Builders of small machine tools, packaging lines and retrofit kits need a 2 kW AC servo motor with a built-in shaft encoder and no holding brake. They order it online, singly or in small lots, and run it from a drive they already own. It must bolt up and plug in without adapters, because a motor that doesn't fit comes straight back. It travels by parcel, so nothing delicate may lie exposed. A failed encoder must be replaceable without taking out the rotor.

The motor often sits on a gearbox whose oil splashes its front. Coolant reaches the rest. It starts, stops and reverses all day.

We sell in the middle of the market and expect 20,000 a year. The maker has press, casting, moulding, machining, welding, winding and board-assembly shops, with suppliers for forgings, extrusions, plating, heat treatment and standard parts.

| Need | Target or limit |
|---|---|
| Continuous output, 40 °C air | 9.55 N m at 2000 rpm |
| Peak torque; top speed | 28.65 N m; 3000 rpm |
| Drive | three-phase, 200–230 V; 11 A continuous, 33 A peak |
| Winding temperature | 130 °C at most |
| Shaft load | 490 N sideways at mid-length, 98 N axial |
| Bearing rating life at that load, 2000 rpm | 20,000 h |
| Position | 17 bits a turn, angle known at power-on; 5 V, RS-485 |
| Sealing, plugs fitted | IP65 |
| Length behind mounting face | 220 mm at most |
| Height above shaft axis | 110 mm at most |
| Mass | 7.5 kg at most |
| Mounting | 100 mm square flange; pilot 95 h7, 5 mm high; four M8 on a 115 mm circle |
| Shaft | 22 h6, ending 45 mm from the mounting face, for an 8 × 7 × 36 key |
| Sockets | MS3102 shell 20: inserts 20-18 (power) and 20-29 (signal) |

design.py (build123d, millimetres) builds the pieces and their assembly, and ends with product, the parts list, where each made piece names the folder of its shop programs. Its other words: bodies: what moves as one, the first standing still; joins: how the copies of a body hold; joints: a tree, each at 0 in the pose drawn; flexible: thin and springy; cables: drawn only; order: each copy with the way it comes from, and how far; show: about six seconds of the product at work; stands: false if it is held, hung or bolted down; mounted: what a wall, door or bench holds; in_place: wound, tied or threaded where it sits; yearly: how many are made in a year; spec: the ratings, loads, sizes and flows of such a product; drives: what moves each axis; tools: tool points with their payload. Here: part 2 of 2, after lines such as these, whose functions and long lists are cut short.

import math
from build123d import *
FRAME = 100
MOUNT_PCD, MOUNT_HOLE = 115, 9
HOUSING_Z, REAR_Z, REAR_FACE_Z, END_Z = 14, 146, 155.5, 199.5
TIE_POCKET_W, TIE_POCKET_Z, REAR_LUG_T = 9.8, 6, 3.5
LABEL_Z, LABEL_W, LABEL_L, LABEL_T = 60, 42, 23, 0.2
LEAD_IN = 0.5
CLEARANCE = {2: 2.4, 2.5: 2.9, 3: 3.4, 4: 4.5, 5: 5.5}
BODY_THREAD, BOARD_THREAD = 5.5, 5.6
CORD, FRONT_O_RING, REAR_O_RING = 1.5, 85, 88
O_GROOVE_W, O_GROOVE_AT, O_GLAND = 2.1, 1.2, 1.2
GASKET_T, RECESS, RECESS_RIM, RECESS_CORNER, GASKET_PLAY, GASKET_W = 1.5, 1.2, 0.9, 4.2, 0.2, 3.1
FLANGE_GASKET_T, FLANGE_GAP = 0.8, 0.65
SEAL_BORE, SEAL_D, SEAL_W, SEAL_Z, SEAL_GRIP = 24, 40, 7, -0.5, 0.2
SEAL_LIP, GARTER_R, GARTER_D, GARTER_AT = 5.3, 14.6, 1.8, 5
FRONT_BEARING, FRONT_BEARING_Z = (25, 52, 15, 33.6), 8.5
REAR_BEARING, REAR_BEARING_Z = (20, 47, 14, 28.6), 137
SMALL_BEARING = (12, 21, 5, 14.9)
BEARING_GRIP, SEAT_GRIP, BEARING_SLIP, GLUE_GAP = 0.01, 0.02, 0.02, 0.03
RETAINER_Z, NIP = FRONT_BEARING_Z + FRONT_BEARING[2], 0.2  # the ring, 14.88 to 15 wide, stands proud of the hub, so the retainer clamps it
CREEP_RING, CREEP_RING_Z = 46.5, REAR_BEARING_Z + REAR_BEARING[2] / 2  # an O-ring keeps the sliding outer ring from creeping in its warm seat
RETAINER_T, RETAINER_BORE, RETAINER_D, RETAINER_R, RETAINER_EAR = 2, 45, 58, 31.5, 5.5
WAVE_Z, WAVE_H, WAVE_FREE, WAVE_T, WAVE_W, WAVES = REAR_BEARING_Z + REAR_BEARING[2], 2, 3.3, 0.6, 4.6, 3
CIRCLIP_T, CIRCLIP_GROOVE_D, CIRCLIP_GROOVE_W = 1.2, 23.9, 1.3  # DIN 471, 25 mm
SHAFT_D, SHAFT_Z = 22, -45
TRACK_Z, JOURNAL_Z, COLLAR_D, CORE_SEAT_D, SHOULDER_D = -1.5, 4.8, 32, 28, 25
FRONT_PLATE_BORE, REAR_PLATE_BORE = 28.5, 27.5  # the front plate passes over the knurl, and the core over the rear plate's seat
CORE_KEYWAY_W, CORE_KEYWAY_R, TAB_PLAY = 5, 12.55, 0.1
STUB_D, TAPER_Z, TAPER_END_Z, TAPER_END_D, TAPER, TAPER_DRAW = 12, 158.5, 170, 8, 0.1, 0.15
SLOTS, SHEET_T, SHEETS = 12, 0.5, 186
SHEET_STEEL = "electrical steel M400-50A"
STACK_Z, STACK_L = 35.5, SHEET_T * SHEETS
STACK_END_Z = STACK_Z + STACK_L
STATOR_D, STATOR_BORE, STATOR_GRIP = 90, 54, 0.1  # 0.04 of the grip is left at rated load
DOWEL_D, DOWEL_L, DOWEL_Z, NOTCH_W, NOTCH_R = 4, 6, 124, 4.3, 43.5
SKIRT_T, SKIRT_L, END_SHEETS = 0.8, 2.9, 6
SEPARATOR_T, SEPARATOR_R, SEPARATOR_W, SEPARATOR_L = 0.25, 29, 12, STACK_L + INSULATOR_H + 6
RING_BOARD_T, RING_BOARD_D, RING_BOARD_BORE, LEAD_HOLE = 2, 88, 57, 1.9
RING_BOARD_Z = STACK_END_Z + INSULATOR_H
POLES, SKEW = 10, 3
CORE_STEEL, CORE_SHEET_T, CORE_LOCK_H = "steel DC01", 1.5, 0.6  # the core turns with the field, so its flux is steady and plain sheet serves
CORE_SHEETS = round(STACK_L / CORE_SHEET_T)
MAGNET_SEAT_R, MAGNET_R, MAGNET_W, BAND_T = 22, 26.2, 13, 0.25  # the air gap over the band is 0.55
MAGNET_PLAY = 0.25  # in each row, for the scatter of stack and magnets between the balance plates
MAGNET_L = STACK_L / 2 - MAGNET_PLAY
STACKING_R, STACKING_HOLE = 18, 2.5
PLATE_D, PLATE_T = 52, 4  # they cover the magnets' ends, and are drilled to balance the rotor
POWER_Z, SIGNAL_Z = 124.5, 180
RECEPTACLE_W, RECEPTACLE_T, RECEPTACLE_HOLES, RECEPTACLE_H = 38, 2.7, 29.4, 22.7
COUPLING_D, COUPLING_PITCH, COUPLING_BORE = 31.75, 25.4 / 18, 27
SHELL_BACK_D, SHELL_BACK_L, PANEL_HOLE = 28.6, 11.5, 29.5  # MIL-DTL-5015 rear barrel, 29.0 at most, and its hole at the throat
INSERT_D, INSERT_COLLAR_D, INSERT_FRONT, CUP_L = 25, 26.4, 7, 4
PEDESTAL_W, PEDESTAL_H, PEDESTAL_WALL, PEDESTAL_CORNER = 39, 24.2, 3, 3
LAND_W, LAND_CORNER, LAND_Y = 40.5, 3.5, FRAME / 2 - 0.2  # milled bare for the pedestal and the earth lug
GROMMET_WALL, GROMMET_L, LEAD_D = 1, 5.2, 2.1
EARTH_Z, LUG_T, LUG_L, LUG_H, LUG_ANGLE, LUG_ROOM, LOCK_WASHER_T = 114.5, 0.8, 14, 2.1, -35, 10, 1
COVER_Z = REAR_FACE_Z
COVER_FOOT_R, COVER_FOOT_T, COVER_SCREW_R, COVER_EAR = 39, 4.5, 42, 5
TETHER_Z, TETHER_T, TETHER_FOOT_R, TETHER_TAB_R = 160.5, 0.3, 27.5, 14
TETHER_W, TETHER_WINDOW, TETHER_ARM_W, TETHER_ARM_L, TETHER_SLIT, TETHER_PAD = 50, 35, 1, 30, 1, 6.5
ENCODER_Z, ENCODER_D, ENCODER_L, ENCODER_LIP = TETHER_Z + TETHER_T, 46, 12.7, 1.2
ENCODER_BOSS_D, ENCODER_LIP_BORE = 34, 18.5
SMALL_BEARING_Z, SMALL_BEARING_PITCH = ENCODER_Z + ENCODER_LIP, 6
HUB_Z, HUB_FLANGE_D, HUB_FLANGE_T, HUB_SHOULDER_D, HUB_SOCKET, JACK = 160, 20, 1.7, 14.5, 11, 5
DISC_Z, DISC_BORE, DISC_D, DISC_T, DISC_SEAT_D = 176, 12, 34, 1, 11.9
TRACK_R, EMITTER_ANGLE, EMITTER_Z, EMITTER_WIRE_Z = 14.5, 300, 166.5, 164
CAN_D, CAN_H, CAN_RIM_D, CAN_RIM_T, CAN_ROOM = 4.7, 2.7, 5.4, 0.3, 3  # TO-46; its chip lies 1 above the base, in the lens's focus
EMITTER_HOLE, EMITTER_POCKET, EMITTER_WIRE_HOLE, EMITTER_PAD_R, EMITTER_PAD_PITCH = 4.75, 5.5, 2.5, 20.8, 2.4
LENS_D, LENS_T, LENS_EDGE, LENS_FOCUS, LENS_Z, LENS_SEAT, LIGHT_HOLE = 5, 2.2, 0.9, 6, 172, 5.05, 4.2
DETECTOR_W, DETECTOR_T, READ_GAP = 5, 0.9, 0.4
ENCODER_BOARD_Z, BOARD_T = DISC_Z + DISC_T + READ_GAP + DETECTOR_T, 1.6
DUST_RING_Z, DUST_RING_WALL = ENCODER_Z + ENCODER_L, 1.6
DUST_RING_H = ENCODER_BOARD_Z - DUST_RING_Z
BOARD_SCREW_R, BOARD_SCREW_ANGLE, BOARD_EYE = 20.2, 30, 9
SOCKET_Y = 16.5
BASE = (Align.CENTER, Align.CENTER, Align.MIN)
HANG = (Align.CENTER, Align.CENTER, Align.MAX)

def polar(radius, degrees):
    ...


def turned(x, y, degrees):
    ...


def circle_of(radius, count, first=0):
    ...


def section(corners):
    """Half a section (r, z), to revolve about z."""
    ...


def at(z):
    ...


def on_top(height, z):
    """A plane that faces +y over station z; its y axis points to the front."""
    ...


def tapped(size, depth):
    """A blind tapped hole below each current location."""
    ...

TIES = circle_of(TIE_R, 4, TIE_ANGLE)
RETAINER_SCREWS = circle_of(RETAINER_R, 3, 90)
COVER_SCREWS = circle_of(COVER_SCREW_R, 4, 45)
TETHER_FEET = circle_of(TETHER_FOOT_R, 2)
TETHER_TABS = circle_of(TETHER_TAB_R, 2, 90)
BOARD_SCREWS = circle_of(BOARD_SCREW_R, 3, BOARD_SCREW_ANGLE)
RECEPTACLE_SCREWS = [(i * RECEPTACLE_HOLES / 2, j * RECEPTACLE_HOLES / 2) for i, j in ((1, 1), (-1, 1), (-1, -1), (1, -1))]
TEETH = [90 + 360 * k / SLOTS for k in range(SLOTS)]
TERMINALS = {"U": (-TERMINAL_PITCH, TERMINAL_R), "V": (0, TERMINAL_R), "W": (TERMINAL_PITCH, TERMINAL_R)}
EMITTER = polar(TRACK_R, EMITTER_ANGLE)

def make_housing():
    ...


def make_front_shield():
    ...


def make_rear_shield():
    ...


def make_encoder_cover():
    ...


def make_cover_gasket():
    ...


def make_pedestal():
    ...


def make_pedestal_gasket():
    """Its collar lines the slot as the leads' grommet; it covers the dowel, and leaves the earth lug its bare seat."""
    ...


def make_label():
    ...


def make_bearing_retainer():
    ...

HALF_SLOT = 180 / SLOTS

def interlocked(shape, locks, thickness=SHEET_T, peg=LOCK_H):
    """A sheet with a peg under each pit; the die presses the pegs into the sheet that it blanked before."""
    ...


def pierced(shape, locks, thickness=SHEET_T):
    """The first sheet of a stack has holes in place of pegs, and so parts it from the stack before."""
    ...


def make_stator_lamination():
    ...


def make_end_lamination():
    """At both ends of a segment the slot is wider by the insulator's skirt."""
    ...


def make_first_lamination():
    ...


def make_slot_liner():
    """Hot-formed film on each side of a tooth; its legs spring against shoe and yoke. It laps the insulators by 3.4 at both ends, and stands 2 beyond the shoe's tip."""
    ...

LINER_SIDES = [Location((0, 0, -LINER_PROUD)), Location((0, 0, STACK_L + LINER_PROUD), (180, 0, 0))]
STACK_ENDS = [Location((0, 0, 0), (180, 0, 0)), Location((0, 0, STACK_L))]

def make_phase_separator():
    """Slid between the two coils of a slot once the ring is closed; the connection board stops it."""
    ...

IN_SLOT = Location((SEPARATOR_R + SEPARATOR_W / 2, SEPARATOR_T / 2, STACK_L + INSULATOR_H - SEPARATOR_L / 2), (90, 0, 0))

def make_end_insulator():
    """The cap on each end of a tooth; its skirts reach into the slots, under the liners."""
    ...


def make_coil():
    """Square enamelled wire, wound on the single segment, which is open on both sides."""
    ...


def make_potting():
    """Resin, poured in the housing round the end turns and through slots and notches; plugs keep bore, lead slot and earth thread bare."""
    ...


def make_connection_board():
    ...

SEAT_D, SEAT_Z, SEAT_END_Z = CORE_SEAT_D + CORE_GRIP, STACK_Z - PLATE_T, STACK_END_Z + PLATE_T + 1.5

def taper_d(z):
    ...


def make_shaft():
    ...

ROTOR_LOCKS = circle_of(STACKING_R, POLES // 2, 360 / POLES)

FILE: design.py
def rotor_section():
    """The tab stands half the skew off a pole, so the rear pack, turned over, gives the whole skew."""
    first_rib = 180 / POLES - SKEW / 2
    with BuildSketch() as shape:
        RegularPolygon(MAGNET_SEAT_R, POLES, major_radius=False, rotation=first_rib)
        with PolarLocations(MAGNET_SEAT_R + 1, POLES, first_rib):  # ribs that place the magnets
            RectangleRounded(2.2, 1, 0.3)
        Circle(CORE_SEAT_D / 2, mode=Mode.SUBTRACT)
        with Locations((CORE_KEYWAY_R + 2 * TAB_PLAY, 0)):
            RectangleRounded(3, CORE_KEYWAY_W - TAB_PLAY, 0.3, align=(Align.MIN, Align.CENTER))
        with PolarLocations(STACKING_R, POLES // 2):
            Circle(STACKING_HOLE / 2, mode=Mode.SUBTRACT)
    return shape.sketch


def make_rotor_lamination():
    return interlocked(rotor_section(), ROTOR_LOCKS, CORE_SHEET_T, CORE_LOCK_H)


def make_first_rotor_lamination():
    return pierced(rotor_section(), ROTOR_LOCKS, CORE_SHEET_T)


def make_balance_plate(bore):
    r = bore / 2
    with BuildPart() as plate:
        revolve(section([(r + LEAD_IN, 0), (r, LEAD_IN), (r, PLATE_T), (PLATE_D / 2, PLATE_T), (PLATE_D / 2, 0)]), Axis.Z)
    return plate.part


def make_magnet():
    with BuildPart() as magnet:
        with BuildSketch():
            Circle(MAGNET_R)
            with Locations((MAGNET_R, 0)):
                Rectangle(2 * (MAGNET_R - MAGNET_SEAT_R), MAGNET_W, mode=Mode.INTERSECT)
        extrude(amount=MAGNET_L)
    return magnet.part


def make_ring(bore, outside, width):
    with BuildPart() as ring:
        with BuildSketch():
            Circle(outside / 2)
            Circle(bore / 2, mode=Mode.SUBTRACT)
        extrude(amount=width)
    return ring.part


def make_rotor_band():
    return make_ring(2 * MAGNET_R, 2 * (MAGNET_R + BAND_T), STACK_L)


# ---------------------------------------------------------------- encoder

def encoder_bore():
    r, top = (SMALL_BEARING[1] + GLUE_GAP) / 2, DUST_RING_Z
    return [(r + LEAD_IN, top), (r, top - LEAD_IN), (r, SMALL_BEARING_Z), (ENCODER_LIP_BORE / 2, SMALL_BEARING_Z), (ENCODER_LIP_BORE / 2, ENCODER_Z)]


def encoder_front():
    """The boss for the tether's tabs; round it the tether's arms are free to flex."""
    r = ENCODER_D / 2
    return [(ENCODER_BOSS_D / 2, ENCODER_Z), (ENCODER_BOSS_D / 2 + 1, ENCODER_Z + 1), (r - LEAD_IN, ENCODER_Z + 1), (r, ENCODER_Z + 1 + LEAD_IN)]


def make_encoder_body():
    r = ENCODER_D / 2
    with BuildPart() as body:
        revolve(section([*encoder_bore(), *encoder_front(), (r, DUST_RING_Z - 0.3), (r - 0.3, DUST_RING_Z)]), Axis.Z)
        with Locations((*EMITTER, LENS_Z)):
            Hole(LIGHT_HOLE / 2)
            Cylinder(LENS_SEAT / 2, ENCODER_L, align=BASE, mode=Mode.SUBTRACT)
        for d, floor in ((EMITTER_HOLE, CAN_ROOM), (EMITTER_POCKET, CAN_RIM_T)):
            with Locations((*EMITTER, EMITTER_Z + floor)):
                Cylinder(d / 2, ENCODER_L, align=HANG, mode=Mode.SUBTRACT)
        with Locations(Plane(origin=(*EMITTER, EMITTER_WIRE_Z), z_dir=(*polar(1, EMITTER_ANGLE), 0))):
            Cylinder(EMITTER_WIRE_HOLE / 2, r, align=BASE, mode=Mode.SUBTRACT)
        with Locations([Location((x, y, ENCODER_Z), (180, 0, 0)) for x, y in TETHER_TABS]):
            tapped(2.5, BODY_THREAD)
        with Locations(at(DUST_RING_Z)), Locations(BOARD_SCREWS):
            tapped(2, BOARD_THREAD)
    return body.part


def hub_outside():
    """From the shaft's end of the hub to the rim of the disc's flange."""
    r, shoulder = (SMALL_BEARING[0] - GLUE_GAP) / 2, SMALL_BEARING_Z + SMALL_BEARING_PITCH + SMALL_BEARING[2]
    return [(r - LEAD_IN, HUB_Z), (r, HUB_Z + LEAD_IN), (r, shoulder), (HUB_SHOULDER_D / 2, shoulder), (HUB_SHOULDER_D / 2, DISC_Z - HUB_FLANGE_T),
            (HUB_FLANGE_D / 2, DISC_Z - HUB_FLANGE_T), (HUB_FLANGE_D / 2, DISC_Z)]


def hub_socket():
    """The 1:10 taper; the screw draws it on by TAPER_DRAW."""
    floor, r = HUB_Z + HUB_SOCKET, lambda z: taper_d(z + TAPER_DRAW) / 2
    return [(r(HUB_Z) + 0.3, HUB_Z), (r(HUB_Z + 0.3), HUB_Z + 0.3), (r(floor), floor), (JACK / 2, floor)]


def make_encoder_hub():
    """The M4 screw passes through an M5 thread, by which the hub is jacked off its taper."""
    r, top = DISC_SEAT_D / 2, DISC_Z + DISC_T
    with BuildPart() as hub:
        revolve(section([*hub_outside(), (r, DISC_Z), (r, top - 0.3), (r - 0.3, top), (JACK / 2, top), *hub_socket()[::-1]]), Axis.Z)
    return hub.part


def make_code_disc():
    return make_ring(DISC_BORE, DISC_D, DISC_T)


def make_dust_ring():
    with BuildPart() as ring:
        with BuildSketch() as wall:
            Circle(ENCODER_D / 2)
            Circle(ENCODER_D / 2 - DUST_RING_WALL, mode=Mode.SUBTRACT)
            with Locations(BOARD_SCREWS):
                Circle(2.5)
            fillet([v for v in wall.vertices() if abs(math.hypot(v.X, v.Y) - ENCODER_D / 2 + DUST_RING_WALL) < 0.01], 0.8)
        extrude(amount=DUST_RING_H, taper=1)
        with Locations(BOARD_SCREWS):
            Cone(1.1, 1.2, DUST_RING_H, align=BASE, mode=Mode.SUBTRACT)
    return ring.part


def make_encoder_board():
    with BuildPart() as board:
        with BuildSketch():
            Circle(ENCODER_D / 2)
            Circle(BOARD_EYE / 2, mode=Mode.SUBTRACT)
            with Locations(BOARD_SCREWS):
                Circle(1.1, mode=Mode.SUBTRACT)
        extrude(amount=BOARD_T)
    return board.part


def make_tether():
    """A flat cross flexure. Thin arms carry a stiff frame between the feet and the tabs: one pair yields along x, the other along y.

    It is 115 N/mm stiff across the axis, and 340 N m/rad in turning.
    """
    foot_slit, tab_slit = (TETHER_W - TETHER_SLIT) / 2 - TETHER_ARM_W, (TETHER_WINDOW + TETHER_SLIT) / 2 + TETHER_ARM_W
    with BuildPart() as tether:
        with BuildSketch() as plate:
            RectangleRounded(TETHER_W, TETHER_W, (TETHER_W - TETHER_ARM_L) / 2)
            SlotCenterToCenter(2 * TETHER_FOOT_R, TETHER_PAD)
            RectangleRounded(TETHER_WINDOW, TETHER_WINDOW, 2, mode=Mode.SUBTRACT)
            with PolarLocations(TETHER_TAB_R + 2, 2, 90):
                SlotCenterToCenter(4, TETHER_PAD)
            fillet([v for v in plate.vertices() if abs(min(abs(v.X), abs(v.Y)) - TETHER_PAD / 2) < 0.01 and round(2 * max(abs(v.X), abs(v.Y)), 2) in (TETHER_W, TETHER_WINDOW)], 0.4)
            for radius, first in ((foot_slit, 0), (tab_slit, 90)):
                with PolarLocations(radius, 2, first):
                    SlotOverall(TETHER_ARM_L, TETHER_SLIT, rotation=90, mode=Mode.SUBTRACT)
            with Locations(TETHER_FEET):
                Circle(CLEARANCE[3] / 2, mode=Mode.SUBTRACT)
            with Locations(TETHER_TABS):
                Circle(CLEARANCE[2.5] / 2, mode=Mode.SUBTRACT)
        extrude(amount=TETHER_T)
    return tether.part


# ---------------------------------------------------------------- bought parts

def shank(d, length):
    return [(d / 2, 0), (d / 2, 0.12 * d - length), (0.38 * d, -length), (0, -length)]


def make_cap_screw(d, length):
    head, key = {3: (5.5, 2.5), 4: (7, 3), 5: (8.5, 4)}[d]
    with BuildPart() as screw:
        revolve(section([(0, d), (head / 2 - 0.08 * d, d), (head / 2, 0.9 * d), (head / 2, 0), *shank(d, length)]), Axis.Z)
        with BuildSketch(at(d)):
            RegularPolygon(key / 2, 6, major_radius=False)
        extrude(amount=-0.55 * d, mode=Mode.SUBTRACT)
    return screw.part


def make_button_screw(d, length):
    head, high, key = {4: (7.6, 2.2, 2.5)}[d]
    with BuildPart() as screw:
        revolve(section([(0, high), (0.55 * d, high, 2), (head / 2, 0.33), (head / 2, 0), *shank(d, length)]), Axis.Z)
        with BuildSketch(at(high)):
            RegularPolygon(key / 2, 6, major_radius=False)
        extrude(amount=-0.6 * high, mode=Mode.SUBTRACT)
    return screw.part


def make_pan_screw(d, length):
    head, high = {2: (4, 1.6), 2.5: (5, 2.1), 3: (5.6, 2.4), 4: (8, 3.1)}[d]
    with BuildPart() as screw:
        revolve(section([(0, high), (head / 2, high, 0.55 * high), (head / 2, 0), *shank(d, length)]), Axis.Z)
        with BuildSketch(at(high)):
            Rectangle(0.5 * head, 0.12 * head)
            Rectangle(0.12 * head, 0.5 * head)
        extrude(amount=-0.55 * high, mode=Mode.SUBTRACT)
    return screw.part


def ball_row(bearing, play=0):
    bore, outside, width, _ = bearing
    return Pos(0, 0, width / 2) * Solid.make_torus((bore + outside) / 4, 0.147 * (outside - bore) + play)


def make_inner_ring(bearing):
    bore, _, width, shoulder = bearing
    with BuildPart() as ring:
        revolve(section([(bore / 2, 0, bore / 40), (shoulder / 2, 0), (shoulder / 2, width), (bore / 2, width, bore / 40)]), Axis.Z)
        add(ball_row(bearing, 0.02), mode=Mode.SUBTRACT)
    return ring.part


def make_outer_ring(bearing):
    """With the balls and both seals."""
    _, outside, width, shoulder = bearing
    r, lip = outside / 2, shoulder / 2 + 0.1
    with BuildPart() as ring:
        revolve(section([(lip, 0.3), (0.87 * r, 0.3), (0.87 * r, 0), (r, 0, 0.3), (r, width, 0.3), (0.87 * r, width), (0.87 * r, width - 0.3), (lip, width - 0.3)]), Axis.Z)
        add(ball_row(bearing))
    return ring.part


def make_o_ring(bore):
    with BuildPart() as ring:
        Torus((bore + CORD) / 2, CORD / 2)
    return ring.part


def make_garter_spring():
    with BuildPart() as spring:
        with Locations(at(GARTER_AT)):
            Torus(GARTER_R, GARTER_D / 2)
    return spring.part


def make_oil_seal():
    """DIN 3760 A, with its back on z = 0. Its open side and the lip's steep flank face the driven machine's oil."""
    r, lip = (SEAL_D + SEAL_GRIP) / 2, SEAL_BORE / 2
    with BuildPart() as seal:
        revolve(section([(lip + 0.8, 0), (r - 0.4, 0), (r, 0.8), (r, SEAL_W, 0.4), (r - 1.6, SEAL_W), (r - 1.6, 1.8, 0.5), (lip + 2.4, 1.8, 0.5),
                         (lip + 2.4, SEAL_LIP + 1), (lip + 0.8, SEAL_LIP + 1), (lip - 0.2, SEAL_LIP), (lip + 0.8, SEAL_LIP - 2)]), Axis.Z)
        add(make_garter_spring(), mode=Mode.SUBTRACT)
    return seal.part


def make_circlip():
    with BuildPart() as clip:
        with BuildSketch():
            with Locations((0, -0.6)):
                Circle(CIRCLIP_GROOVE_D / 2 + 2.4)
            with Locations((0, CIRCLIP_GROOVE_D / 2 + 1.6)):
                RectangleRounded(9, 5, 1.5)
                with GridLocations(5, 0, 2, 1):
                    Circle(1, mode=Mode.SUBTRACT)
                Rectangle(1.4, 8, mode=Mode.SUBTRACT)
            Circle(CIRCLIP_GROOVE_D / 2, mode=Mode.SUBTRACT)
        extrude(amount=CIRCLIP_T)
    return clip.part


def make_dowel():
    r = DOWEL_D / 2
    with BuildPart() as dowel:
        revolve(section([(0, 0), (r - 0.5, 0), (r, 0.5), (r, DOWEL_L - 0.5), (r - 0.5, DOWEL_L), (0, DOWEL_L)]), Axis.Z)
    return dowel.part


def make_wave_washer():
    """Pressed from WAVE_FREE down to WAVE_H, it gives 125 to 155 N at 820 to 1030 MPa."""
    outside, swing = REAR_BEARING[1] / 2 - 0.4, (WAVE_H - WAVE_T) / 2 + 0.04
    rims = [Edge.make_spline([(*polar(r, a), swing * (1 + math.cos(math.radians(WAVES * a))) - 0.04) for a in range(0, 360, 10)], periodic=True) for r in (outside - WAVE_W, outside)]
    with BuildPart() as washer:
        add(Solid.extrude(Face.make_surface_from_curves(*rims), (0, 0, WAVE_T)))
    return washer.part


def receptacle_flange(bore):
    with BuildSketch() as flange:
        RectangleRounded(RECEPTACLE_W, RECEPTACLE_W, 3.5)
        Circle(bore / 2, mode=Mode.SUBTRACT)
        with Locations(RECEPTACLE_SCREWS):
            Circle(1.6, mode=Mode.SUBTRACT)
    return flange.sketch


def make_receptacle_shell():
    crest, root, top = COUPLING_D / 2, COUPLING_D / 2 - 0.75, RECEPTACLE_H
    thread = [(r, RECEPTACLE_T + 1.6 + (k + part) * COUPLING_PITCH) for k in range(12) for r, part in ((root, 0.1), (crest, 0.44), (crest, 0.56), (root, 0.9))]
    with BuildPart() as shell:
        extrude(receptacle_flange(INSERT_D), RECEPTACLE_T)
        fillet(shell.faces().sort_by(Axis.Z)[-1].outer_wire().edges(), 0.5)
        revolve(section([(INSERT_D / 2, -SHELL_BACK_L), (SHELL_BACK_D / 2, -SHELL_BACK_L), (SHELL_BACK_D / 2, RECEPTACLE_T), (crest, RECEPTACLE_T), (root, RECEPTACLE_T + 1),
                         *thread, (root, top, 0.6), (COUPLING_BORE / 2, top, 0.4), (COUPLING_BORE / 2, INSERT_FRONT), (INSERT_D / 2, INSERT_FRONT)]), Axis.Z)
        Cylinder(INSERT_COLLAR_D / 2, RECEPTACLE_T, align=BASE, mode=Mode.SUBTRACT)
        with Locations((0, COUPLING_BORE / 2 - 0.3, INSERT_FRONT)):  # polarising key
            Box(2, 1.8, top - INSERT_FRONT - 2, align=BASE)
    return shell.part


POWER_PINS = dict(zip("ABCDEFGHI", [*circle_of(7.5, 8, 67.5)[::-1], (0, 0)]))
SIGNAL_PINS = dict(zip("ABCDEFGHJKLMNPRST", [*circle_of(8.6, 12, 75), *circle_of(3.8, 5, 90)]))
PIN_12_D, PIN_16_D = 2.4, 1.6


def make_insert(pins, heavy=""):
    """The insulator of a receptacle, with its pins in front and their solder cups behind."""
    with BuildPart() as insert:
        Cylinder(INSERT_COLLAR_D / 2, RECEPTACLE_T, align=BASE)
        with Locations(at(-SHELL_BACK_L)):
            Cylinder(INSERT_D / 2, INSERT_FRONT + SHELL_BACK_L, align=BASE)
            for pin, place in pins.items():
                d = PIN_12_D if pin in heavy else PIN_16_D
                with Locations(place):
                    Cylinder(d / 2, RECEPTACLE_H + SHELL_BACK_L - 5, align=BASE)
                    Cylinder(d / 2 + 0.4, CUP_L, align=HANG)
    return insert.part


def make_receptacle_gasket():
    with BuildPart() as gasket:
        extrude(receptacle_flange(PANEL_HOLE), FLANGE_GASKET_T)
    return gasket.part


def make_earth_lug():
    with BuildPart() as lug:
        with BuildSketch():
            Circle(4)
            Rectangle(LUG_L, 3, align=(Align.MIN, Align.CENTER))
            Circle(2.15, mode=Mode.SUBTRACT)
        extrude(amount=LUG_T)
        with BuildSketch(Plane.YZ.offset(LUG_L)):
            with Locations((0, LUG_H)):
                Circle(2)
                Circle(1.3, mode=Mode.SUBTRACT)
        extrude(amount=-6)
    return lug.part


def make_lock_washer():
    """DIN 6798 A for M4, as pressed down."""
    with BuildPart() as washer:
        with BuildSketch():
            Circle(4)
            Circle(2.15, mode=Mode.SUBTRACT)
            with PolarLocations(4, 11):
                Rectangle(1.8, 0.4, mode=Mode.SUBTRACT)
        extrude(amount=LOCK_WASHER_T)
    return washer.part


def make_emitter():
    with BuildPart() as led:
        revolve(section([(0, 0), (CAN_RIM_D / 2, 0), (CAN_RIM_D / 2, CAN_RIM_T), (CAN_D / 2, CAN_RIM_T), (CAN_D / 2, CAN_H, 0.3), (0, CAN_H)]), Axis.Z)
        with GridLocations(2.5, 0, 2, 1):
            Cylinder(0.25, EMITTER_Z - EMITTER_WIRE_Z, align=HANG)
    return led.part


def make_lens():
    sag = LENS_T - LENS_EDGE
    radius = (LENS_D ** 2 / 4 + sag ** 2) / (2 * sag)
    with BuildPart() as lens:
        with Locations(at(LENS_T - radius)):
            Sphere(radius)
        split(bisect_by=at(LENS_EDGE), keep=Keep.TOP)
        Cylinder(LENS_D / 2, LENS_EDGE, align=BASE)
    return lens.part


def make_detector():
    with BuildPart() as chip:
        Box(DETECTOR_W, DETECTOR_W, DETECTOR_T, align=HANG)
    return chip.part


def make_wire_sleeve():
    return make_ring(1.6, EMITTER_WIRE_HOLE - GLUE_GAP, ENCODER_D / 2 - TRACK_R - EMITTER_POCKET / 2)


def make_encoder_socket():
    with BuildPart() as socket:
        Box(9.5, 4.1, 4.25, align=BASE)
        with Locations((0, 0.55, 0.6)):
            Box(7.6, 3, 3, align=BASE, mode=Mode.SUBTRACT)
    return socket.part


def make_encoder_plug():
    with BuildPart() as plug:
        with Locations((0, 1.9, 0.6)):
            Box(7.64, 5.7, 3, align=BASE)
    return plug.part


# ---------------------------------------------------------------- assembly

MOTOR = Location(Plane(origin=(0, 0, FRAME / 2), x_dir=(0, 1, 0), z_dir=(1, 0, 0)))
POWER_Y, SIGNAL_Y = LAND_Y + PEDESTAL_H + FLANGE_GAP, FRAME / 2 + FLANGE_GAP
GASKET_SINK, FLANGE_GASKET_AT = (GASKET_T - RECESS) / 2, (FLANGE_GASKET_T + FLANGE_GAP) / 2
O_RING_AT = O_GROOVE_AT + O_GROOVE_W / 2
KEYWAY_ANGLE = -90
MAGNET_ANGLES = [KEYWAY_ANGLE + (row - 0.5) * SKEW + 360 * k / POLES for row in (0, 1) for k in range(POLES)]
MIDDLE_LAYERS, END_LAYERS = range(END_SHEETS, SHEETS - END_SHEETS), [*range(1, END_SHEETS), *range(SHEETS - END_SHEETS, SHEETS)]


def station(z, x=0, y=0, turn=0):
    return MOTOR * Location((x, y, z), (0, 0, turn))


def facing_front(z, x=0, y=0, turn=0):
    return station(z, x, y, turn) * Rot(180, 0, 0)


def rotor_place(k):
    z = STACK_Z + k * CORE_SHEET_T
    return station(z, turn=KEYWAY_ANGLE) if k < CORE_SHEETS / 2 else facing_front(z + CORE_SHEET_T, turn=KEYWAY_ANGLE)


def deck(height, z, x=0, y=0):
    return MOTOR * Location(on_top(height, z)) * Pos(x, y)


if __name__ == "__main__":
    stator_lamination, rotor_lamination, slot_liner, coil, magnet = make_stator_lamination(), make_rotor_lamination(), make_slot_liner(), make_coil(), make_magnet()
    end_insulator, phase_separator, receptacle_shell, receptacle_gasket = make_end_insulator(), make_phase_separator(), make_receptacle_shell(), make_receptacle_gasket()
    end_lamination, first_lamination, first_rotor_lamination = make_end_lamination(), make_first_lamination(), make_first_rotor_lamination()
    assembly = Compound(children=[
        MOTOR * make_housing(),  # Housing-1
        MOTOR * make_front_shield(),  # Front shield-1
        MOTOR * make_rear_shield(),  # Rear shield-1
        MOTOR * make_encoder_cover(),  # Encoder cover-1
        station(COVER_Z - GASKET_SINK) * make_cover_gasket(),  # Cover gasket-1
        deck(LAND_Y, POWER_Z) * make_pedestal(),  # Pedestal-1
        deck(LAND_Y - GASKET_SINK, POWER_Z) * make_pedestal_gasket(),  # Pedestal gasket-1
        deck(FRAME / 2, LABEL_Z) * make_label(),  # Label-1
        *[facing_front(TIE_POCKET_Z, x, y) * make_cap_screw(5, 20) for x, y in TIES],  # Front body screw
        *[station(REAR_Z + REAR_LUG_T, x, y) * make_cap_screw(5, 16) for x, y in TIES],  # Rear body screw
        *[station(COVER_Z + COVER_FOOT_T, x, y) * make_cap_screw(3, 10) for x, y in COVER_SCREWS],  # Cover screw
        station(HOUSING_Z + O_RING_AT) * make_o_ring(FRONT_O_RING),  # Front O-ring-1
        station(REAR_Z - O_RING_AT) * make_o_ring(REAR_O_RING),  # Rear O-ring-1
        facing_front(SEAL_Z + SEAL_W) * make_oil_seal(),  # Oil seal-1
        facing_front(SEAL_Z + SEAL_W) * make_garter_spring(),  # Oil seal garter-1

        *[station(STACK_Z + k * SHEET_T, turn=angle) * stator_lamination for angle in TEETH for k in MIDDLE_LAYERS],  # Stator lamination
        *[station(STACK_Z + k * SHEET_T, turn=angle) * end_lamination for angle in TEETH for k in END_LAYERS],  # End lamination
        *[station(STACK_Z, turn=angle) * first_lamination for angle in TEETH],  # First lamination
        deck(LAND_Y - DOWEL_L, DOWEL_Z) * make_dowel(),  # Stator dowel-1
        *[station(STACK_Z, turn=angle) * side * slot_liner for angle in TEETH for side in LINER_SIDES],  # Slot liner
        *[station(STACK_Z, turn=angle + HALF_SLOT) * IN_SLOT * phase_separator for angle in TEETH],  # Phase separator
        *[station(STACK_Z, turn=angle) * end * end_insulator for angle in TEETH for end in STACK_ENDS],  # End insulator
        *[station(STACK_Z, turn=angle) * coil for angle in TEETH],  # Coil
        station(STACK_Z) * make_potting(),  # Potting-1
        station(RING_BOARD_Z) * make_connection_board(),  # Connection board-1

        MOTOR * make_shaft(),  # Shaft-1
        *[rotor_place(k) * rotor_lamination for k in range(1, CORE_SHEETS - 1)],  # Rotor lamination
        *[rotor_place(k) * first_rotor_lamination for k in (0, CORE_SHEETS - 1)],  # First rotor lamination
        *[station(STACK_Z + MAGNET_PLAY + k // POLES * MAGNET_L, turn=angle) * magnet for k, angle in enumerate(MAGNET_ANGLES)],  # Magnet
        station(STACK_Z) * make_rotor_band(),  # Rotor band-1
        station(SEAT_Z) * make_balance_plate(FRONT_PLATE_BORE),  # Front balance plate-1
        station(STACK_END_Z) * make_balance_plate(REAR_PLATE_BORE),  # Balance plate-1
        station(FRONT_BEARING_Z) * make_inner_ring(FRONT_BEARING),  # Front bearing inner ring-1
        station(FRONT_BEARING_Z) * make_outer_ring(FRONT_BEARING),  # Front bearing outer ring-1
        station(REAR_BEARING_Z) * make_inner_ring(REAR_BEARING),  # Rear bearing inner ring-1
        station(REAR_BEARING_Z) * make_outer_ring(REAR_BEARING),  # Rear bearing outer ring-1
        station(FRONT_BEARING_Z - CIRCLIP_T) * make_circlip(),  # Circlip-1
        station(WAVE_Z) * make_wave_washer(),  # Wave washer-1
        station(CREEP_RING_Z) * make_o_ring(CREEP_RING),  # Bearing O-ring-1
        station(RETAINER_Z) * make_bearing_retainer(),  # Bearing retainer-1
        *[station(RETAINER_Z + RETAINER_T, x, y) * make_button_screw(4, 10) for x, y in RETAINER_SCREWS],  # Retainer screw

        MOTOR * make_encoder_body(),  # Encoder body-1
        MOTOR * make_encoder_hub(),  # Encoder hub-1
        *[station(SMALL_BEARING_Z + k * SMALL_BEARING_PITCH) * make_inner_ring(SMALL_BEARING) for k in (0, 1)],  # Encoder bearing inner ring
        *[station(SMALL_BEARING_Z + k * SMALL_BEARING_PITCH) * make_outer_ring(SMALL_BEARING) for k in (0, 1)],  # Encoder bearing outer ring
        station(DISC_Z) * make_code_disc(),  # Code disc-1
        station(EMITTER_Z, *EMITTER, EMITTER_ANGLE + 90) * make_emitter(),  # Emitter-1
        station(LENS_Z, *EMITTER) * make_lens(),  # Lens-1
        station(ENCODER_BOARD_Z, *EMITTER, EMITTER_ANGLE) * make_detector(),  # Detector-1
        station(EMITTER_WIRE_Z, turn=EMITTER_ANGLE) * Location((TRACK_R + EMITTER_POCKET / 2 + 0.2, 0, 0), (0, 90, 0)) * make_wire_sleeve(),  # Wire sleeve-1

        station(DUST_RING_Z) * make_dust_ring(),  # Dust ring-1
        station(ENCODER_BOARD_Z) * make_encoder_board(),  # Encoder board-1
        station(ENCODER_BOARD_Z + BOARD_T, 0, SOCKET_Y) * make_encoder_socket(),  # Encoder socket-1
        station(ENCODER_BOARD_Z + BOARD_T, 0, SOCKET_Y) * make_encoder_plug(),  # Encoder plug-1
        station(TETHER_Z) * make_tether(),  # Tether-1
        station(DISC_Z + DISC_T) * make_cap_screw(4, 16),  # Taper screw-1
        *[station(ENCODER_BOARD_Z + BOARD_T, x, y) * make_pan_screw(2, 10) for x, y in BOARD_SCREWS],  # Board screw
        *[facing_front(TETHER_Z, x, y) * make_pan_screw(2.5, 5) for x, y in TETHER_TABS],  # Tether tab screw
        *[station(ENCODER_Z, x, y) * make_pan_screw(3, 6) for x, y in TETHER_FEET],  # Tether foot screw

        deck(POWER_Y, POWER_Z) * receptacle_shell,  # Power receptacle-1
        deck(POWER_Y, POWER_Z) * make_insert(POWER_PINS, heavy="BFI"),  # Power contacts-1
        deck(SIGNAL_Y, SIGNAL_Z) * receptacle_shell,  # Signal receptacle-1
        deck(SIGNAL_Y, SIGNAL_Z) * make_insert(SIGNAL_PINS),  # Signal contacts-1
        *[deck(y - FLANGE_GASKET_AT, z) * receptacle_gasket for y, z in ((POWER_Y, POWER_Z), (SIGNAL_Y, SIGNAL_Z))],  # Receptacle gasket
        *[deck(POWER_Y + RECEPTACLE_T, POWER_Z, x, y) * make_cap_screw(3, 32) for x, y in RECEPTACLE_SCREWS],  # Pedestal screw
        *[deck(SIGNAL_Y + RECEPTACLE_T, SIGNAL_Z, x, y) * make_cap_screw(3, 8) for x, y in RECEPTACLE_SCREWS],  # Receptacle screw
        deck(LAND_Y, EARTH_Z) * Rot(0, 0, LUG_ANGLE) * make_earth_lug(),  # Earth lug-1
        deck(LAND_Y + LUG_T, EARTH_Z) * make_lock_washer(),  # Earth washer-1
        deck(LAND_Y + LUG_T + LOCK_WASHER_T, EARTH_Z) * make_pan_screw(4, 6),  # Earth screw-1
    ])


def copies(name, count, first=1):
    return [f"{name}-{k}" for k in range(first, first + count)]


def world(x, y, z):
    return [z, x, y + FRAME / 2]


def cup(pins, pin, height, z):
    """The end of a receptacle's solder cup."""
    return pins[pin][0], height - SHELL_BACK_L - CUP_L, z - pins[pin][1]


def lead(d, colour, *way):
    """A wire through (point, direction) pairs, given about the motor's axis."""
    return {"d": d, "finish": f"{colour} plastic", "through": [["frame", world(*p), [v[2], v[0], v[1]]] for p, v in way]}


# The leads' ways in the pedestal: (point from the middle of its foot, direction) for each pin.
# The earth lead has a loop, so that its lug can be screwed down while the receptacle is held aside.
BOWS = {"F": [((-4.5, 3, 5), (0, 1, -9))], "I": [((0, 3, 7), (0, 2, -9))], "B": [((6.2, 3, 8.5), (1, 4, -9))],
        "E": [((13.5, 4.8, 4.5), (-2, 4, 9)), ((2, 7.5, 13), (-1, 0, 0)), ((-7.8, 4.8, 8.8), (-3, -2, -9))]}
LOOP_R, LOOP_END = 3.2, -2


def power_lead(pin, colour, *start):
    bow = [((u, LAND_Y + v, POWER_Z + w), way) for (u, v, w), way in BOWS[pin]]
    return lead(LEAD_D, colour, *start, *bow, (cup(POWER_PINS, pin, POWER_Y, POWER_Z), UP))


def phase_lead(phase, pin, colour):
    (x, y), z = TERMINALS[phase], RING_BOARD_Z + RING_BOARD_T + LEAD_D / 2
    return power_lead(pin, colour, ((x, y, z), UP), ((x, STATOR_D / 2, z), UP))


def earth_lead():
    x, forward = polar(1, LUG_ANGLE)
    return power_lead("E", "green", ((LUG_L * x, LAND_Y + LUG_H, EARTH_Z - LUG_L * forward), (x, 0.2, -forward)))


def signal_lead(k, pin, colour):
    """Folded behind the board, so that the cover can be held off while the plug is fitted."""
    x, y, z = (2 - k) * 1.25, SOCKET_Y + 4.75, ENCODER_BOARD_Z + BOARD_T + 2.1
    folds = [(y, UP), (y + 1 + LOOP_R, BACK), (y + 1, DOWN), (LOOP_END - LOOP_R, BACK), (LOOP_END, UP)]
    way = [((x, height, z + n * LOOP_R), direction) for n, (height, direction) in enumerate(folds)]
    way.insert(3, ((x, LOOP_END, z + 2 * LOOP_R), DOWN))
    return lead(0.9, colour, *way, ((x, y + LOOP_R, z + 4 * LOOP_R), UP), (cup(SIGNAL_PINS, pin, SIGNAL_Y, SIGNAL_Z), UP))


def emitter_lead(side, colour):
    out = polar(1, EMITTER_ANGLE)
    spot = lambda r, across, z: (*turned(r, side * across, EMITTER_ANGLE), z)
    rim, top = ENCODER_D / 2, ENCODER_BOARD_Z + BOARD_T
    return lead(0.6, colour, (spot(TRACK_R + 0.3, 1, EMITTER_WIRE_Z), (*turned(1, -side * 0.5, EMITTER_ANGLE), 0)), (spot(TRACK_R + 2.5, 0.4, EMITTER_WIRE_Z), (*out, 0)),
                (spot(rim, 0.4, EMITTER_WIRE_Z), (*out, 0)), (spot(rim + 2.8, 0.5, EMITTER_WIRE_Z + 2.8), (0, 0, 1)),
                (spot(rim + 2.8, 1.1, top - 2.4), (0, 0, 1)), (spot(rim, 1.2, top + 0.4), (-out[0], -out[1], 0)), (spot(EMITTER_PAD_R, EMITTER_PAD_PITCH / 2, top + 0.4), (-out[0], -out[1], 0)))


UP, DOWN, BACK = (0, 1, 0), (0, -1, 0), (0, 0, 1)
REAR, FRONT, ABOVE = [1, 0, 0], [-1, 0, 0], [0, 0, 1]
ROTOR_SHEETS, MAGNETS = ["First rotor lamination-1", *copies("Rotor lamination", CORE_SHEETS - 2), "First rotor lamination-2"], copies("Magnet", 2 * POLES)
PACKS, PLATES = (ROTOR_SHEETS[:CORE_SHEETS // 2], ROTOR_SHEETS[CORE_SHEETS // 2:][::-1]), ("Front balance plate-1", "Balance plate-1")
COILS, LINERS, SEPARATORS, INSULATORS = copies("Coil", SLOTS), copies("Slot liner", 2 * SLOTS), copies("Phase separator", SLOTS), copies("End insulator", 2 * SLOTS)
WINDER_LOADS = SLOTS // 3
PAINT, OLIVE = "#1b1c1d paint", "#55552f paint"


def put(names, way, travel):
    return {"put": [names] if isinstance(names, str) else names, "from": way, "travel": travel}


def stack(k):
    """The sheets of one segment, from the front."""
    ends = [f"First lamination-{k + 1}", *copies("End lamination", len(END_LAYERS), k * len(END_LAYERS) + 1)]
    return [*ends[:END_SHEETS], *copies("Stator lamination", len(MIDDLE_LAYERS), k * len(MIDDLE_LAYERS) + 1), *ends[END_SHEETS:]]


def wound_segments(first):
    """The teeth leave the die as interlocked stacks. Three at a time are insulated, and wound on a winder with a spindle for each."""
    teeth = range(first, SLOTS, WINDER_LOADS)
    layers = [list(layer) for layer in zip(*map(stack, teeth))]
    return {"group": f"segments {first + 1}", "steps": [
        {"put": layers[0]}, *[put(layer, REAR, 2) for layer in layers[1:]],
        put([INSULATORS[2 * k] for k in teeth], FRONT, 5), put([INSULATORS[2 * k + 1] for k in teeth], REAR, 5),
        *[put(LINERS[2 * k + n], [0, *polar(1, TEETH[k] + side)], 10) for k in teeth for n, side in enumerate((90, -90))],
        {"put": [COILS[k] for k in teeth], "in_place": "wound"}]}


def rotor_pack(name, sheets, way):
    """Half of the rotor's core, as the die stacks it."""
    return {"group": name, "steps": [{"put": sheets[:1]}, *[put(sheet, way, 2) for sheet in sheets[1:]]]}


product = {
    "name": "AC servo motor, 2 kW",
    "yearly": 20000,
    "pieces": {
        # Machined faces are masked from the paint, so that all outer metal meets the earthed housing.
        "Housing": {"folder": "housing", "material": "aluminium 6063-T6", "finish": PAINT},
        "Front shield": {"folder": "front_shield", "material": "aluminium A380", "finish": PAINT},
        "Rear shield": {"folder": "rear_shield", "material": "aluminium A380", "finish": PAINT},
        "Encoder cover": {"folder": "encoder_cover", "material": "aluminium A380", "finish": PAINT},
        "Pedestal": {"folder": "pedestal", "material": "aluminium A380", "finish": PAINT},
        "Cover gasket": {"folder": "cover_gasket", "material": "rubber NBR", "finish": "black rubber"},
        "Pedestal gasket": {"folder": "pedestal_gasket", "material": "rubber NBR", "finish": "black rubber"},
        "Label": {"folder": "label", "material": "PET", "finish": "#b9bdc4 plastic"},
        # The stator's strip is bought fully annealed, with its insulating core plate on both faces.
        "Stator lamination": {"folder": "stator_lamination", "material": SHEET_STEEL, "finish": "steel"},
        "End lamination": {"folder": "end_lamination", "material": SHEET_STEEL, "finish": "steel"},
        "First lamination": {"folder": "first_lamination", "material": SHEET_STEEL, "finish": "steel"},
        "Rotor lamination": {"folder": "rotor_lamination", "material": CORE_STEEL, "finish": "steel"},
        "First rotor lamination": {"folder": "first_rotor_lamination", "material": CORE_STEEL, "finish": "steel"},
        "Slot liner": {"folder": "slot_liner", "material": "PET", "finish": "#e9e2c8 plastic"},
        "Phase separator": {"folder": "phase_separator", "material": "PET", "finish": "#e9e2c8 plastic"},
        "End insulator": {"folder": "end_insulator", "material": "PBT-GF30 V0", "finish": "#e6e1d3 plastic"},
        "Coil": {"folder": "coil", "material": "copper", "finish": "copper"},  # soft wire; its enamel lies in the gaps between the turns
        "Connection board": {"folder": "connection_board", "material": "FR4", "finish": "green plastic"},
        "Shaft": {"folder": "shaft", "material": "steel C45", "finish": "steel"},
        "Front balance plate": {"folder": "front_balance_plate", "material": "brass C260", "finish": "brass"},
        "Balance plate": {"folder": "balance_plate", "material": "brass C260", "finish": "brass"},
        "Bearing retainer": {"folder": "bearing_retainer", "material": "steel DC01", "finish": "zinc steel"},
        "Encoder body": {"folder": "encoder_body", "material": "aluminium 6061-T6", "finish": "aluminium"},
        "Encoder hub": {"folder": "encoder_hub", "material": "stainless steel 303", "finish": "stainless steel"},
        "Dust ring": {"folder": "dust_ring", "material": "PBT-GF30", "finish": "black plastic"},
        "Encoder board": {"folder": "encoder_board", "material": "FR4", "finish": "green plastic"},
        "Tether": {"folder": "tether", "material": "stainless spring steel 301", "finish": "stainless steel"},
        "Potting": {"bought": "alumina-filled epoxy potting resin, 2.0 g/cm3", "material": "epoxy resin", "finish": "#3a3631 plastic", "grams": 162},
        "Magnet": {"bought": f"NdFeB N48SH loaf magnet {MAGNET_L} x {MAGNET_W} x {MAGNET_R - MAGNET_SEAT_R:.1f}", "material": "NdFeB", "finish": "nickel", "grams": 17.7},
        "Rotor band": {"bought": f"resin-glass banding tape {BAND_T} mm", "material": "glass fibre", "finish": "#b8a96a plastic", "grams": 7},
        # Both shaft bearings are ordered with the greater radial clearance, as 6205-2RS C3 and 6204-2RS C3: their tight seats would close a normal one.
        "Front bearing inner ring": {"bought": "BEARING 6205", "grams": 34},
        "Front bearing outer ring": {"bought": "BEARING 6205", "grams": 94},
        "Rear bearing inner ring": {"bought": "BEARING 6204", "grams": 28},
        "Rear bearing outer ring": {"bought": "BEARING 6204", "grams": 78},
        "Encoder bearing inner ring": {"bought": "BEARING 6801", "grams": 2},
        "Encoder bearing outer ring": {"bought": "BEARING 6801", "grams": 4},
        "Stator dowel": {"bought": f"ISO2338 {DOWEL_D}x{DOWEL_L}"},
        "Oil seal": {"bought": "radial shaft seal 24 x 40 x 7 NBR", "material": "rubber NBR", "finish": "black rubber", "grams": 10},
        "Oil seal garter": {"bought": "radial shaft seal 24 x 40 x 7 NBR", "material": "stainless steel 304", "finish": "stainless steel", "grams": 0.5},
        "Bearing O-ring": {"bought": f"ORING {CREEP_RING}x{CORD}", "material": "rubber NBR"},
        "Front O-ring": {"bought": f"ORING {FRONT_O_RING}x{CORD}", "material": "rubber NBR"},
        "Rear O-ring": {"bought": f"ORING {REAR_O_RING}x{CORD}", "material": "rubber NBR"},
        "Circlip": {"bought": "circlip DIN 471 25 x 1.2", "material": "spring steel", "finish": "blackened steel", "grams": 1.9, "flexible": True},
        "Wave washer": {"bought": f"wave spring washer 37 x 46.2 x {WAVE_T}, {WAVES} waves, free height {WAVE_FREE}", "material": "spring steel", "finish": "blackened steel", "grams": 2.8, "flexible": True},
        # The phases of the three tracks give the shaft's angle at standstill, and so the poles' place at power-on; turns are counted incrementally.
        # The lens makes the light parallel within 0.7 degrees: over the gap and the detector's glass an edge blurs by 0.02, on a pitch of 0.18.
        "Code disc": {"bought": "chrome-on-glass encoder disc 34 x 12 x 1, nonius tracks of 512, 511 and 480 lines", "material": "glass", "finish": "clear", "grams": 2},
        "Emitter": {"bought": "point-source infrared LED 1.5 V 20 mA 0.03 W, 850 nm, spot 0.15, TO-46", "material": "steel", "finish": "nickel", "grams": 0.3},
        "Lens": {"bought": f"aspheric collimating lens {LENS_D} x {LENS_T}, focal length {LENS_FOCUS}", "material": "glass", "finish": "clear", "grams": 0.1},
        "Detector": {"bought": "phased-array nonius photosensor with reticle and amplifiers, QFN32 5 x 5", "material": "glass", "finish": "black plastic", "grams": 0.1},
        "Wire sleeve": {"bought": "silicone sleeving 1.6 x 2.5", "material": "silicone", "finish": "black rubber"},
        "Encoder socket": {"bought": "JST GH socket SM05B-GHS-TB", "material": "PA6", "finish": "#e9e2c8 plastic", "grams": 0.3},
        "Encoder plug": {"bought": "JST GH plug GHR-05V-S", "material": "PBT-GF30", "finish": "white plastic", "grams": 0.2},
        "Power receptacle": {"bought": "receptacle MS3102A 20-18P, 9 pins, 500 V 23 A", "material": "aluminium", "finish": OLIVE, "grams": 24},
        "Power contacts": {"bought": "receptacle MS3102A 20-18P, 9 pins, 500 V 23 A", "material": "bakelite", "finish": "black plastic", "grams": 18},
        "Signal receptacle": {"bought": "receptacle MS3102A 20-29P, 17 pins", "material": "aluminium", "finish": OLIVE, "grams": 24},
        "Signal contacts": {"bought": "receptacle MS3102A 20-29P, 17 pins", "material": "bakelite", "finish": "black plastic", "grams": 17},
        "Receptacle gasket": {"bought": "flange gasket for MS3102 shell 20", "material": "rubber NBR", "finish": "black rubber", "grams": 0.5},
        "Earth lug": {"bought": "ring terminal M4 for 2 mm2", "material": "copper", "finish": "tin", "grams": 1},
        "Earth washer": {"bought": "serrated lock washer DIN 6798 A 4.3", "material": "spring steel", "finish": "zinc steel", "grams": 0.2},
        "Front body screw": {"bought": "ISO4762 M5x20", "finish": "blackened steel"},
        "Rear body screw": {"bought": "ISO4762 M5x16", "finish": "blackened steel"},
        "Cover screw": {"bought": "ISO4762 M3x10", "finish": "blackened steel"},
        "Pedestal screw": {"bought": "ISO4762 M3x32", "finish": "blackened steel"},  # a trade length, one step past the standard's table
        "Receptacle screw": {"bought": "ISO4762 M3x8", "finish": "blackened steel"},
        "Retainer screw": {"bought": "ISO7380 M4x10"},
        "Taper screw": {"bought": "ISO4762 M4x16"},
        "Board screw": {"bought": "ISO7045 M2x10"},
        "Tether tab screw": {"bought": "ISO7045 M2.5x5"},
        "Tether foot screw": {"bought": "ISO7045 M3x6"},
        "Earth screw": {"bought": "ISO7045 M4x6"},
    },
    "bodies": {
        "frame": ["Housing-1"],
        "rotor": ["Shaft-1", *ROTOR_SHEETS, *MAGNETS, "Rotor band-1", *PLATES, "Front bearing inner ring-1", "Rear bearing inner ring-1",
                  "Circlip-1", "Encoder hub-1", *copies("Encoder bearing inner ring", 2), "Code disc-1", "Taper screw-1"],
    },
    "joins": [
        *[[a, b, "press"] for sheets in (*map(stack, range(SLOTS)), *PACKS) for a, b in zip(sheets, sheets[1:])],  # peg in pit, in the die
        # The closed ring of segments drops into the housing at 180 C and is shrunk in. The resin holds it too, with 0.1 MPa at peak torque.
        ["Potting-1", "Housing-1", "glue"],
        ["Stator dowel-1", "Housing-1", "press"],
        *[[sheet, "Shaft-1", "press"] for sheet in ROTOR_SHEETS],
        *[[plate, "Shaft-1", "press"] for plate in PLATES],
        *[[name, ROTOR_SHEETS[CORE_SHEETS // 4 + k // POLES * CORE_SHEETS // 2], "glue"] for k, name in enumerate(MAGNETS)],  # to every sheet under it
        *[[name, "Rotor band-1", "glue"] for name in MAGNETS],
        *[[name, "Potting-1", "glue"] for name in (*[stack(k)[-1] for k in range(SLOTS)], *LINERS, *SEPARATORS, *COILS, *INSULATORS)],  # to the face of each end sheet and the edges of all others
        *[[name, "Connection board-1", "solder"] for name in COILS],
        ["Front bearing inner ring-1", "Shaft-1", "press"], ["Rear bearing inner ring-1", "Shaft-1", "press"],
        ["Front bearing outer ring-1", "Front shield-1", "press"],
        ["Circlip-1", "Shaft-1", "snap"], ["Oil seal-1", "Front shield-1", "press"], ["Label-1", "Housing-1", "glue"],
        # The encoder's bearings stand apart, and a weight of 15 N on the free ring preloads them while their glue cures.
        *[[ring, "Encoder hub-1", "glue"] for ring in copies("Encoder bearing inner ring", 2)],
        *[[ring, "Encoder body-1", "glue"] for ring in copies("Encoder bearing outer ring", 2)],
        ["Encoder hub-1", "Shaft-1", "press"],  # a taper that its screw draws tight
        ["Code disc-1", "Encoder hub-1", "glue"], ["Emitter-1", "Encoder body-1", "glue"], ["Lens-1", "Encoder body-1", "glue"], ["Wire sleeve-1", "Encoder body-1", "glue"],
        ["Encoder socket-1", "Encoder board-1", "solder"], ["Detector-1", "Encoder board-1", "solder"],
        ["Encoder plug-1", "Encoder socket-1", "press"],  # pushed in and held by its own latch
    ],
    "joints": [{"name": "shaft", "type": "hinge", "on": "frame", "moves": "rotor", "at": world(0, 0, 0), "axis": [1, 0, 0]}],
    # 88 turns a phase link 0.0865 Wb with the magnets at 80 C: x 1.5 x 5 pole pairs x 1.414 = 0.92 N m/A, so 9.55 N m takes 10.4 A.
    # The rating holds only on a 400 x 400 x 20 aluminium plate at 40 C: 170 W of loss puts the case near 100 C and the winding near 110 C (class B, 130 C).
    "drives": [{"joint": "shaft", "by": ["Coil-1", "Magnet-1"], "rated": 9.55, "peak": 28.65, "speed": 18000, "brake": False}],
    "tools": [{"on": "Shaft-1", "at": world(0, 0, SHAFT_Z / 2), "payload_kg": 50}],  # the shaft's rated side load of 490 N
    # Supply rails, all from the separate servo drive, which also holds the fuses, the overload trip and the stop circuit (safe torque off):
    #   U, V, W   220 V class, 11 A rated, 33 A peak: power pins F, I, B - 2 mm2 leads - connection board - four coils a phase - star point
    #   earth     power pin E - 2 mm2 lead - ring lug on the bare seat of the housing, under its own screw and a serrated washer
    #   5 V       0.1 A: signal pins S and R - encoder plug 1 and 2 - encoder board, its 3.3 V regulator and the emitter's two wires
    #   data      RS-485: encoder plug 3 and 4 - signal pins A and B; screen: plug 5 - pin L
    # All leads are soldered to their receptacle on the bench. The phase leads go down through the slot and onto the board while the housing's rear is open.
    "cables": [
        phase_lead("U", "F", "red"), phase_lead("V", "I", "white"), phase_lead("W", "B", "black"),
        earth_lead(),
        *[signal_lead(k, pin, colour) for k, (pin, colour) in enumerate(zip("SRABL", ("red", "black", "blue", "purple", "grey")))],
        emitter_lead(1, "red"), emitter_lead(-1, "black"),
    ],
    "order": [
        *[wound_segments(k) for k in range(WINDER_LOADS)],
        {"group": "stator", "steps": [
            {"put": ["@segments 1"]},
            *[put(f"@segments {k + 1}", REAR, 115) for k in range(1, WINDER_LOADS)],
            put(SEPARATORS, REAR, SEPARATOR_L + 6),
            put("Connection board-1", REAR, 10)]},
        {"group": "front", "steps": [
            {"put": ["Front shield-1"]},
            put(["Front bearing inner ring-1", "Front bearing outer ring-1"], REAR, 18),
            put("Bearing retainer-1", REAR, 5), put(copies("Retainer screw", 3), REAR, 15), put("Front O-ring-1", REAR, 15)]},
        rotor_pack("front pack", PACKS[0], REAR), rotor_pack("rear pack", PACKS[1], FRONT),
        {"group": "rotor", "steps": [
            {"put": ["Shaft-1"]},
            put(PLATES[0], REAR, 140), put("@front pack", REAR, 137), put("@rear pack", REAR, 90), put(PLATES[1], REAR, 45),
            *[put(name, [0, *polar(1, angle)], 10) for name, angle in zip(MAGNETS, MAGNET_ANGLES)],
            {"put": ["Rotor band-1"], "in_place": "wound"},
            put(["Rear bearing inner ring-1", "Rear bearing outer ring-1"], REAR, 36),
            put("@front", FRONT, 75),  # pressed on by the inner ring, with a sleeve through the seal's seat
            put("Circlip-1", FRONT, 58)]},
        {"group": "rear", "steps": [
            {"put": ["Rear shield-1"]},
            put("Rear O-ring-1", FRONT, 12), put("Wave washer-1", FRONT, 20), put("Bearing O-ring-1", FRONT, 12)]},
        {"group": "reader", "steps": [{"put": ["Encoder board-1"]}, put("Encoder socket-1", REAR, 5), put("Detector-1", FRONT, 5)]},
        {"group": "encoder", "steps": [
            {"put": ["Encoder hub-1"]},
            put(["Encoder bearing inner ring-2", "Encoder bearing outer ring-2"], FRONT, 15),
            put(["Encoder bearing inner ring-1", "Encoder bearing outer ring-1"], FRONT, 10),
            put("Encoder body-1", FRONT, 16), put("Emitter-1", FRONT, 15), put("Wire sleeve-1", [0, *polar(1, EMITTER_ANGLE)], 10),
            put("Lens-1", REAR, 5), put("Code disc-1", REAR, 5), put("Dust ring-1", REAR, 8),
            put("@reader", REAR, 5), put(copies("Board screw", 3), REAR, 18),
            put("Tether-1", FRONT, 5), put(copies("Tether tab screw", 2), FRONT, 8)]},
        {"group": "cover", "steps": [
            {"put": ["Encoder cover-1"]}, put("Cover gasket-1", FRONT, 5),
            put("Receptacle gasket-2", ABOVE, 5), put(["Signal receptacle-1", "Signal contacts-1"], ABOVE, 20), put(copies("Receptacle screw", 4), ABOVE, 32)]},
        {"put": ["Housing-1"]},
        put("Stator dowel-1", ABOVE, 10), put("@stator", REAR, 120), {"put": ["Potting-1"], "in_place": "poured"},
        put("Pedestal gasket-1", ABOVE, 10), put("Pedestal-1", ABOVE, 6), put("Receptacle gasket-1", ABOVE, 5),
        put("Earth lug-1", ABOVE, 30), put("Earth washer-1", ABOVE, 30), put("Earth screw-1", ABOVE, 35),
        put(["Power receptacle-1", "Power contacts-1"], ABOVE, 20), put(copies("Pedestal screw", 4), ABOVE, 55),
        put("@rotor", FRONT, 160), put(copies("Front body screw", 4), FRONT, 30),
        put("@rear", REAR, 36), put(copies("Rear body screw", 4), REAR, 25),
        # The hub lands at any angle. Once it is fast, direct current in two phases holds the rotor, and the encoder's board stores that angle as its zero.
        put("@encoder", REAR, 15), put("Taper screw-1", REAR, 25), put(copies("Tether foot screw", 2), REAR, 32), put("Encoder plug-1", ABOVE, 8),
        put("@cover", REAR, 32), put(copies("Cover screw", 4), REAR, 52),
        put(["Oil seal-1", "Oil seal garter-1"], FRONT, 55), put("Label-1", ABOVE, 5),
    ],
    "show": [{"move": {"shaft": 90}, "seconds": 1}, {"move": {"shaft": -90}, "seconds": 1}, {"move": {"shaft": 1080}, "seconds": 3, "steady": True}, {"move": {"shaft": 720}, "seconds": 1}],
    "stands": False,
    "mounted": ["Front shield-1"],
    "spec": {
        "size": [END_Z - SHAFT_Z, FRAME, FRAME / 2 + POWER_Y + RECEPTACLE_H],
        "grams": 6600,
        "mates": [["Front shield-1", f"PCD {MOUNT_PCD}"]],
        "volts": 220, "watts": 2000, "ip": 65,
        "loads": [{"on": "Shaft-1", "newtons": 490, "way": [0, 0, -1], "at": world(0, SHAFT_D / 2, SHAFT_Z / 2)},
                  {"on": "Shaft-1", "newtons": 98, "way": [1, 0, 0], "at": world(0, 5, SHAFT_Z)},
                  {"joint": "shaft", "newton_metres": 28.65}],
    },
}
